**Hand-over after the customer visit: 40 µm cell strainer for 50 mL tubes**

The customer runs tissue-culture labs. Their staff pour or pipette cell suspensions through a small sieve hung in the mouth of a conical tube, so that single cells pass and clumps stay behind. They want a sterile, single-use mesh strainer, 2,000,000 a year.

**The tube (given).** Bore 27 to 28 mm depending on supplier, 29.3 mm outside, flat rim. The strainer must hang on all of them without tipping. It may reach no more than 15 mm below the rim, to stay out of the filtrate.

**Use**
- Holds 5 mL while it drains.
- At least 750 mm² of exposed 40 µm filter, and it must keep running when debris settles.
- Some users press tissue through with a syringe plunger 12 mm across, at up to 2.5 N.
- Gloved fingers or forceps need a grip reaching at least 7 mm beyond the tube's outside, away from the filter.
- Once drained, it lifts out with less than 0.1 N, so that the tube stays in its rack.
- Displaced air must escape without the user touching the strainer.
- People set it down on the bench. The filter must not touch the surface.
- Nothing may bypass the filter, and no loose threads or adhesive may reach the sample.

**Packing and environment.** Packed singly in a tray pocket 45 x 36 mm in plan. Gamma sterilised at 25 to 40 kGy. Used and stored at 4 to 37 °C with water, buffers, culture media and, briefly, 70% ethanol. Blue, the labs' colour code for 40 µm.

**The maker.** A disposable-labware firm with clean-room moulding, insert and two-shot work, thermoforming, die cutting, ultrasonic and heat welding, printing and a toolroom. Its suppliers cover resins, films, membranes, woven and non-woven cloth, rubber, small metal parts and contract irradiation.

## Design

**How much filter fits in a tube's mouth**

I start with the area. A flat filter across the whole 27 mm bore gives π/4 × 27² = 573 mm², short of 750 before I spend anything on a frame. It also clogs from the first clump, because everything settles on it. So the strainer is a cup with a mesh floor and mesh sides: when the floor blinds, the level rises and the sides take over.

The outside has to enter a 27 mm bore freely. I choose 25.5 mm, which leaves 0.75 mm a side in the smallest tube and 1.25 mm in the largest. A plug fit would centre better, but one rigid diameter can't grip bores that differ by 1 mm, and it would lift the tube out of its rack. This cup hangs by its weight.

For depth I take 13 mm below the rim. The clear floor is 20.5 mm across, or 330 mm². The side windows are 8.2 mm high. Four ribs averaging 2.5 mm wide leave about 65 mm of a 75 mm circumference, so the sides add about 535 mm². The total is 865 mm², and the cup holds about 5.9 mL to the brim. Cutting the depth to 10 mm would lose 3 mm of window and leave about 670 mm² and 4.6 mL, and both would miss.

**Seat and grip in one plate**

A flange lands on the tube's rim and is the only stop. It is 31.8 mm across and 1.5 mm thick. A plain underside would close on a wet rim and, under a full cup, shut the displaced air in. So four vent ribs, 1 mm high and 2.4 mm wide, run out under it from the collar, in line with the cup's four, and stand on the rim. Water lies on the widest rim, (29.3 − 27) / 2 = 1.15 mm, as a half-round bead about 0.6 mm high, and the air passes over it. The collar is 1 mm longer for the ribs, which keeps the windows 1.3 mm below the rim. With the cup pushed right over in a 28 mm bore, the far vent rib still overlaps the tube's rim by 0.45 mm.

The grip has to clear the tube by 7 mm even when the cup sits off centre. A round flange would need a radius of 14.65 + 1.25 + 7 = 22.9 mm, so a 45.8 mm disc, too big for the tray both ways. I draw the flange out on one side only, into a teardrop with a 5 mm tip radius, 39.9 mm long. The tip stands 9.35 mm beyond a centred tube.

Does the lip tip it? The flange weighs about 0.66 g with its centre 5.6 mm off the axis. In a 1.3 g strainer that moves the balance point 0.66 × 5.6 / 1.3 ≈ 2.8 mm, well inside the square that the vent ribs span on the rim.

**Cloth that plastic won't stick to**

The mesh is plain-woven PA66 monofilament, bought on the roll: 40 µm openings, 0.07 mm thick, 23% open. The frame is radiation-stabilised medical polypropylene, tinted blue. Polystyrene would shrink less and keep the cloth tauter, but it is brittle, and I want walls of 0.6 to 0.7 mm beside the cloth. Polypropylene cloth would match the frame but soften in the melt; PA66 survives it.

Polypropylene doesn't bond to nylon. Adhesive is ruled out, and welding cloth to a finished frame means two more joints on each of 2,000,000 strainers, with cut edges to hide afterwards. I mould the frame over both meshes in one shot, so that the melt runs through the weave and keys to it. That decides most of the shape.

*The sleeve.* The side mesh lies directly on the mould's core, with 0.5° of draft, 24.0 mm in bore at the top. The mouth above it is 24.3 mm, so the core has a 0.15 mm shoulder to stop the cloth. The collar grips its upper 2.7 mm from outside. The bottom ring encloses its lower edge, to 1.1 mm on the outer face and 0.9 mm on the inner. The ribs enclose it on both faces, 0.6 mm inside and 0.68 mm outside, so the strip's lapped ends can disappear in the rib under the lip and need no weld.

*The floor.* The floor mesh is an octagon with its rim buried in a ledge, under 0.6 mm of plastic above and below just behind the screen's rounded edge. Its corners centre it in the cavity and the melt passes its flats. The top of the ledge falls 10° toward the mesh, so that it drains.

*The windows.* Two slides form the windows, the collar and the underside of the flange with its vent ribs. Sills fall outward by 0.4 mm and heads rise outward by as much, which lets the slides draw and the filtrate run off. The ribs widen downward, from 2.3 to 2.7 mm, because the core leaves upward. The gate goes at the lip, away from sample and seat.

**Slack cloth over a bench**

The frame shrinks 1.6% as it cools and the cloth doesn't, so the floor ends up slack. A shallow arc with 1.6% of spare length over 20.5 mm hangs 20.5 × √(0.375 × 0.016) = 1.6 mm. I therefore put the floor 1.93 mm above the foot of the bottom ring, which leaves about 0.3 mm while the cloth is dry. The ring's outer toe has a 0.8 mm round that leads the cup into the tube.

**A plunger on the floor**

I size for 3 N. The load runs from the floor's rim through ledge, ribs, collar and vent ribs to the tube. With the plunger centred, each rib takes 0.75 N. The weakest is the rib under the lip, which the lapped cloth splits into two leaves. I count only the outer one, 0.61 mm thick and 2.4 mm wide, because the inner one runs out in a ramp at the mouth. The load acts 2.2 mm inside its middle, so it bends at 0.75 × 2.2 / (2.4 × 0.61² / 6) ≈ 11 MPa. With the plunger hard over toward that rib, 4.25 mm off centre, its share rises to 0.75 + 3 × 4.25 / (2 × 12) ≈ 1.3 N and the stress, with a direct pull of 1.3 / (2.4 × 0.61) = 0.9 MPa, to about 20 MPa, against a yield of roughly 25 MPa.

The cloth moves about 1.2 mm before it is taut and an estimated 1.5 mm in all. At that slope its tension round the plunger is 3 / (2π × 6 × 0.33) = 0.24 N/mm. Whether the keyed rim holds that has to be tested.

**Making one**

1. Cut strips and octagons on heated steel-rule dies, which seal the threads, and heat-set the strips to a curl.
2. Lay the octagon on the cavity's boss.
3. Push the sleeve up the core to its shoulder, with the lap over the groove for the rib under the lip.
4. Close the mould; core, boss and slides pinch the cloth wherever it must stay open.
5. Inject, cool, draw the slides, eject and trim the gate.
6. Inspect, pack singly and irradiate.

In the strainer itself, only the cloth and the tinted resin are bought in.

**Against the brief**

- Fits 27 to 28 mm bores, hangs without tipping: met, with 0.75 to 1.25 mm of play a side.
- Reach below the rim, 15 mm at most: met, 13.0 mm.
- Holds 5 mL: met, about 5.9 mL to the brim.
- Filter area, 750 mm²: met, about 865 mm², with the sides working when the floor blinds.
- Grip 7 mm beyond the tube: met, 8.1 mm with the cup pushed fully away from the lip.
- Tray pocket 45 x 36 mm: met, 39.9 x 31.8 mm.
- Plunger at 2.5 N: not shown yet. The plain rib stays below yield by calculation, but the windows' corners are drawn sharp, and irradiated polypropylene is sensitive to notches. They need a radius; then the irradiated frame, cloth and keyed joint are to be tested.
- Lifts out under 0.1 N: to be tested. I estimate 0.021 N, of which 0.005 N is the wet vent ribs clinging. They touch 11 mm² of the rim; a plain flange would touch 102 mm² and cling with 0.04 N.
- Air escapes unaided: to be tested. Air has two ways out: through the side mesh while it is dry above the liquid, and up the gap round the cup and out between the vent ribs. A full cup closes the first. A wet rim leaves the second open, with a bead of about 0.6 mm under a gap of 1 mm. Filtrate could still bridge the gap round the cup, 0.75 mm a side in the smallest tube, so a full cup must drain untouched on a wet tube.
- Filter clear of the bench: to be tested. The 0.3 mm is thin, and the floor would touch at 2.4% of spare cloth. That is only 0.8% more than the shrinkage leaves, and soaked PA66 can lengthen by more. So the bottom ring must first grow below the floor, for which the 15 mm limit leaves 2 mm.
- No bypass, loose threads or adhesive: no adhesive, met; the rest to be tested. With the octagon as far off centre as the cavity allows, 0.8 mm of its rim is still buried. The sleeve's top edge is heat-sealed but not covered. It lies at the shoulder, 2.7 mm above the windows.
- Gamma, temperature and liquids: the materials are chosen for them; the irradiated strainer is to be tested.
- Blue: met.
- 2,000,000 a year: a multi-cavity tool suits it; the output is to be tested.

The wrinkled, slack cloth is the price of a single shot in polypropylene.

design.py (build123d, millimetres) builds the pieces and their assembly, and ends with product, the parts list, where each made piece names the folder of its shop programs. Its other words: bodies: what moves as one, the first standing still; joins: how the copies of a body hold; order: each copy with the way it comes from, and how far; carries: the load of its use; yearly: how many are made in a year; spec: the ratings, loads, sizes and flows of such a product; tolerances: datums, sizes and fits that matter, by piece.

FILE: design.py
"""Cell strainer for a 50 mL conical tube: a polypropylene frame moulded over two blanks of 40 um nylon mesh."""

from math import degrees, pi, radians, tan

from build123d import *


HEIGHT = 15.5
DRAFT = 1
BORE_DRAFT = 0.5  # of collar, sleeve and ribs, on the mould's core
EDGE_R = 0.4
SHRINK = 0.016  # of the frame; the cloth keeps its length

# Flange: vent ribs under it seat on the rim of a 50 mL conical tube, 29.3 outside, and air leaves between them
FLANGE_L = 39.9
FLANGE_W = 31.8
FLANGE_T = 1.5
VENT_H = 1  # clears the bead of water on a wet rim
TIP_R = 5
MOUTH_D = 24.3
MOUTH_R = 0.5  # lead-in for the pipette

# Cup: collar and bottom ring centre it in the tube's mouth, with 0.7 to 1.3 of play a side
CUP_D = 25.5
COLLAR_H = 2.7
RING_H = 3.1
RING_R = 0.8  # lead-in for the tube
SILL_DROP = 0.4  # sills and heads of the windows drain, and let the slides draw
FOOT_T = 1.2  # wall of the ring under its ledge
SCREEN_D = 20.5  # clear floor opening
LEDGE_COVER = 0.6  # above and below the floor mesh
LEDGE_ANGLE = 10  # its top drains toward the floor mesh, and its edges lean back as much

# Ribs: they enclose the side mesh from both sides, and end in a ramp inside the mouth
RIBS = 4
RIB_W = 2.3  # at the top; wider below, by the draft
RIB_COVER = 0.6  # inside the mesh; the least wall
RAMP_ANGLE = 30

# Mesh: PA66 monofilament in plain weave, 40 um openings, 23% open; the weave is drawn as plain fabric
MESH_T = 0.07
SLEEVE_D = 24  # bore at its top edge, which stops at the core's shoulder, under the mouth
SLEEVE_H = 12  # from there down to the floor mesh
SEAM_LAP = 1  # on the mould's core
DISC_SIDES = 8
DISC_W = 23.4  # across the flats
DISC_R = 2  # corners, 25 across

SEAT_Z = HEIGHT - FLANGE_T  # underside of the flange
RIM_Z = SEAT_Z - VENT_H  # underside of the vent ribs, on the tube's rim
PARTING_Z = HEIGHT - FLANGE_T / 2
COLLAR_Z = SEAT_Z - COLLAR_H
HEAD_Z = COLLAR_Z + SILL_DROP
SILL_Z = RING_H - SILL_DROP
FLOOR_Z = SEAT_Z - SLEEVE_H
DISC_Z = FLOOR_Z - MESH_T  # the slack floor hangs 1.6 below this, clear of the bench
TIP_X = FLANGE_L - FLANGE_W / 2
TAPER = tan(radians(DRAFT))
BORE_TAPER = tan(radians(BORE_DRAFT))
LEDGE_SLOPE = tan(radians(LEDGE_ANGLE))
CORE_D = SLEEVE_D / (1 - SHRINK)  # under its shoulder
STRIP_L = pi * (CORE_D + MESH_T) + SEAM_LAP  # along the sleeve's top edge
SLEEVE_AT = Location((0, 0, FLOOR_Z))
DISC_AT = Location((0, 0, DISC_Z))
UPRIGHT = (Align.CENTER, Align.CENTER, Align.MIN)


def cloth(z):
    """Radius to the middle of the side mesh at height z."""
    return (SLEEVE_D + MESH_T) / 2 - (SEAT_Z - z) * BORE_TAPER


def make_side_mesh():
    """A strip curled to a cone; its ends lap, unwelded, inside the rib under the lip."""
    # The 1.2 of cloth that the shrinking frame leaves slack in the windows is drawn in the lap
    lap = degrees(STRIP_L / cloth(SEAT_Z)) - 360
    with BuildPart() as sleeve:
        for top, turn in ((SLEEVE_D / 2, 360), (SLEEVE_D / 2 + MESH_T, lap)):
            foot = top - SLEEVE_H * BORE_TAPER
            with BuildSketch(Plane.XZ.rotated((0, 0, -lap / 2))):
                Polygon((foot, 0), (foot + MESH_T, 0), (top + MESH_T, SLEEVE_H), (top, SLEEVE_H), align=None)
            revolve(axis=Axis.Z, revolution_arc=turn)
    return sleeve.part


def make_floor_mesh():
    """An octagon buried in the ledge: its corners centre it in the mould's cavity, and the melt passes its flats."""
    # Its slack is drawn flat
    with BuildPart() as disc:
        with BuildSketch() as outline:
            RegularPolygon(DISC_W / 2, DISC_SIDES, major_radius=False, rotation=180 / DISC_SIDES)
            fillet(outline.vertices(), DISC_R)
        extrude(amount=MESH_T)
    return disc.part


def make_frame():
    """Flange with its lip, collar, ribs and bottom ring, in one moulding."""
    cup, mouth, screen = CUP_D / 2, MOUTH_D / 2, SCREEN_D / 2
    heel, nose = FLANGE_W / 2, TIP_X - TIP_R
    flank = (nose**2 + heel**2 - TIP_R**2) / (2 * (heel - TIP_R))  # radius tangent to heel and tip
    blend = Vector(nose, 0) + Vector(nose, flank - heel).normalized() * TIP_R
    rib_in = SLEEVE_D / 2 - RIB_COVER
    rib_top = SEAT_Z + (cup - rib_in) * tan(radians(RAMP_ANGLE))
    vent_end = heel - EDGE_R / 2
    ledge, foot = screen + LEDGE_COVER * LEDGE_SLOPE, cup - FOOT_T
    under, over = DISC_Z - LEDGE_COVER, FLOOR_Z + LEDGE_COVER
    root = over + (cloth(over) - ledge) * LEDGE_SLOPE
    meshes = [SLEEVE_AT * make_side_mesh(), DISC_AT * make_floor_mesh()]

    # Ribs, from the flange down into the ledge, and out under the flange as vent ribs
    with BuildPart() as ribs:
        with BuildSketch(Plane.XZ):
            Polygon((rib_in - (SEAT_Z - over) * BORE_TAPER, over), (cup - (HEAD_Z - over) * BORE_TAPER, over),
                    (cup, HEAD_Z), (cup, RIM_Z), (vent_end, RIM_Z), (vent_end, SEAT_Z + EDGE_R),
                    (cup, rib_top), (rib_in, SEAT_Z), align=None)
        revolve(axis=Axis.Z)
        with BuildSketch(Plane.XY.offset(rib_top)):
            with PolarLocations(mouth, RIBS):
                Rectangle(FLANGE_W - MOUTH_D, RIB_W)
        extrude(amount=-HEIGHT, taper=-DRAFT, mode=Mode.INTERSECT)

    with BuildPart() as frame:
        # Teardrop flange, drafted both ways from the parting line
        with BuildSketch(Plane.XY.offset(PARTING_Z)):
            with BuildLine():
                ThreePointArc((0, heel), (-heel, 0), (0, -heel))
                RadiusArc((0, heel), blend, flank)
                ThreePointArc(blend, (TIP_X, 0), (blend.X, -blend.Y))
                RadiusArc((blend.X, -blend.Y), (0, -heel), flank)
            make_face()
        extrude(amount=FLANGE_T / 2, both=True, taper=DRAFT)
        fillet(frame.faces().filter_by(Plane.XY).edges(), EDGE_R)

        # Mouth, with its lead-in
        with Locations((0, 0, SEAT_Z)):
            Cone(mouth, mouth + FLANGE_T * TAPER, FLANGE_T, align=UPRIGHT, mode=Mode.SUBTRACT)
        fillet(frame.faces().sort_by(Axis.Z)[-1].inner_wires()[0].edges(), MOUTH_R)

        # Collar, blended into the flange
        with BuildSketch(Plane.XZ):
            Polygon((cloth(COLLAR_Z), COLLAR_Z), (cup, HEAD_Z), (cup, SEAT_Z), (cloth(SEAT_Z), SEAT_Z), align=None)
        revolve(axis=Axis.Z)
        seat = frame.faces().filter_by(Plane.XY).group_by(Axis.Z)[0].sort_by(SortBy.AREA)[-1]
        fillet(seat.inner_wires()[0].edges(), EDGE_R)

        # Bottom ring: a foot, and on it the ledge that holds the floor mesh
        toe, throat, brim = (cup - SILL_Z * TAPER, 0), (foot, under), (ledge, over)
        with BuildSketch(Plane.XZ) as ring:
            Polygon(toe, (cup, SILL_Z), (cloth(RING_H), RING_H), (cloth(root), root), brim, (screen, FLOOR_Z),
                    (screen, DISC_Z), (ledge, under), throat, (foot + under * TAPER, 0), align=None)
            for corner, radius in ((toe, RING_R), (throat, EDGE_R), (brim, EDGE_R)):
                fillet(ring.vertices().sort_by_distance(corner)[0], radius)
        revolve(axis=Axis.Z)
        add(ribs.part)

        # The cloth's room: the melt runs through the weave and keys to it, drawn as a plain slit
        add(meshes, mode=Mode.SUBTRACT)
    return frame.part


if __name__ == "__main__":
    assembly = Compound(children=[
        Location() * make_frame(),  # Frame-1
        SLEEVE_AT * make_side_mesh(),  # Side mesh-1
        DISC_AT * make_floor_mesh(),  # Floor mesh-1
    ])

# Handling: by the lip, away from the mesh; forces in N
LIP = [TIP_X - TIP_R, 0, PARTING_Z]
WEIGHT = 0.013
WET = 0.016  # with the film that stays in the mesh
CLING = 0.005  # of the wet vent ribs on the tube's rim
CLEAR_LIFT = RIM_Z + 2
PLUNGER_N = 3
FLOOR_SLACK = 1.2  # free travel of a plunger 12 across, until the cloth is taut
FLOOR_SAG = 1.5  # under its full push

product = {
    "name": "Cell strainer, 40 um nylon mesh",
    "yearly": 2000000,
    "pieces": {
        "Frame": {"folder": "frame", "material": "PP medical", "finish": "#2cc4f7 plastic"},
        "Side mesh": {"folder": "side_mesh", "material": "fabric", "finish": "#f2f6fa fabric"},
        "Floor mesh": {"folder": "floor_mesh", "material": "fabric", "finish": "#f2f6fa fabric"},
    },
    "bodies": {"strainer": ["Frame-1", "Side mesh-1", "Floor mesh-1"]},
    "joins": [["Frame-1", "Side mesh-1", "overmould"], ["Frame-1", "Floor mesh-1", "overmould"]],
    # The floor mesh is laid in the mould's cavity, and the core brings the sleeve; packing and gamma sterilising follow and are left out
    "order": [
        {"put": ["Floor mesh-1"]},
        {"put": ["Side mesh-1"], "from": [0, 0, 1], "travel": HEIGHT},
        {"put": ["Frame-1"], "from": [0, 0, 1], "travel": HEIGHT},
    ],
    "carries": [{"on": ["Floor mesh-1"], "newtons": PLUNGER_N}],
    "tolerances": {"Frame": {
        "datums": [[-(CUP_D + FLANGE_W) / 4, 0, RIM_Z], [-CUP_D / 2, 0, COLLAR_Z + COLLAR_H / 2]],
        "features": [{"at": [-CUP_D / 2, 0, COLLAR_Z + COLLAR_H / 2], "size": [-0.1, 0.1]},
                     {"at": [(FOOT_T + RING_R - CUP_D) / 2, 0, 0], "place": 0.12}],
    }},
    "spec": {
        "size": [FLANGE_L, FLANGE_W, HEIGHT],
        "grams": 1.3,
        "mates": [],  # the mouth of a 50 mL tube has each maker's own size
        "wetted": ["Frame-1", "Side mesh-1", "Floor mesh-1"],
        "meets": ["water", "ethanol"],
        "range_c": [4, 37],
        "flows": [{"of": "water", "bar": 0.0013, "in": [0, 0, SEAT_Z], "out": [0, 0, DISC_Z / 2]}],
        "acts": [
            {"act": "lift", "mate": "bench", "from": 0, "to": CLEAR_LIFT, "grip": "Frame-1", "at": LIP, "hold": "bench",
             "by": ["weight"], "curve": [[0, WEIGHT], [CLEAR_LIFT, WEIGHT]], "source": "worked"},
            {"act": "lower into tube", "mate": "tube 50", "from": RIM_Z, "to": 0, "grip": "Frame-1", "at": LIP, "hold": "tube 50",
             "by": ["weight"], "curve": [[RIM_Z, -WEIGHT], [0.1, -WEIGHT], [0, 0]], "source": "worked"},
            {"act": "press tissue through", "mate": "syringe plunger", "from": 0, "to": FLOOR_SAG, "grip": "Floor mesh-1",
             "at": [0, 0, FLOOR_Z], "hold": "Frame-1", "by": ["tension of the cloth"],
             "curve": [[0, 0], [FLOOR_SLACK, 0], [FLOOR_SAG, PLUNGER_N]], "source": "worked"},
            {"act": "take out of tube", "mate": "tube 50", "from": 0, "to": CLEAR_LIFT, "grip": "Frame-1", "at": LIP, "hold": "tube 50",
             "by": ["weight", "suction"], "curve": [[0, WET], [0.2, WET + CLING], [1, WET], [CLEAR_LIFT, WET]], "source": "worked"},
        ],
    },
}
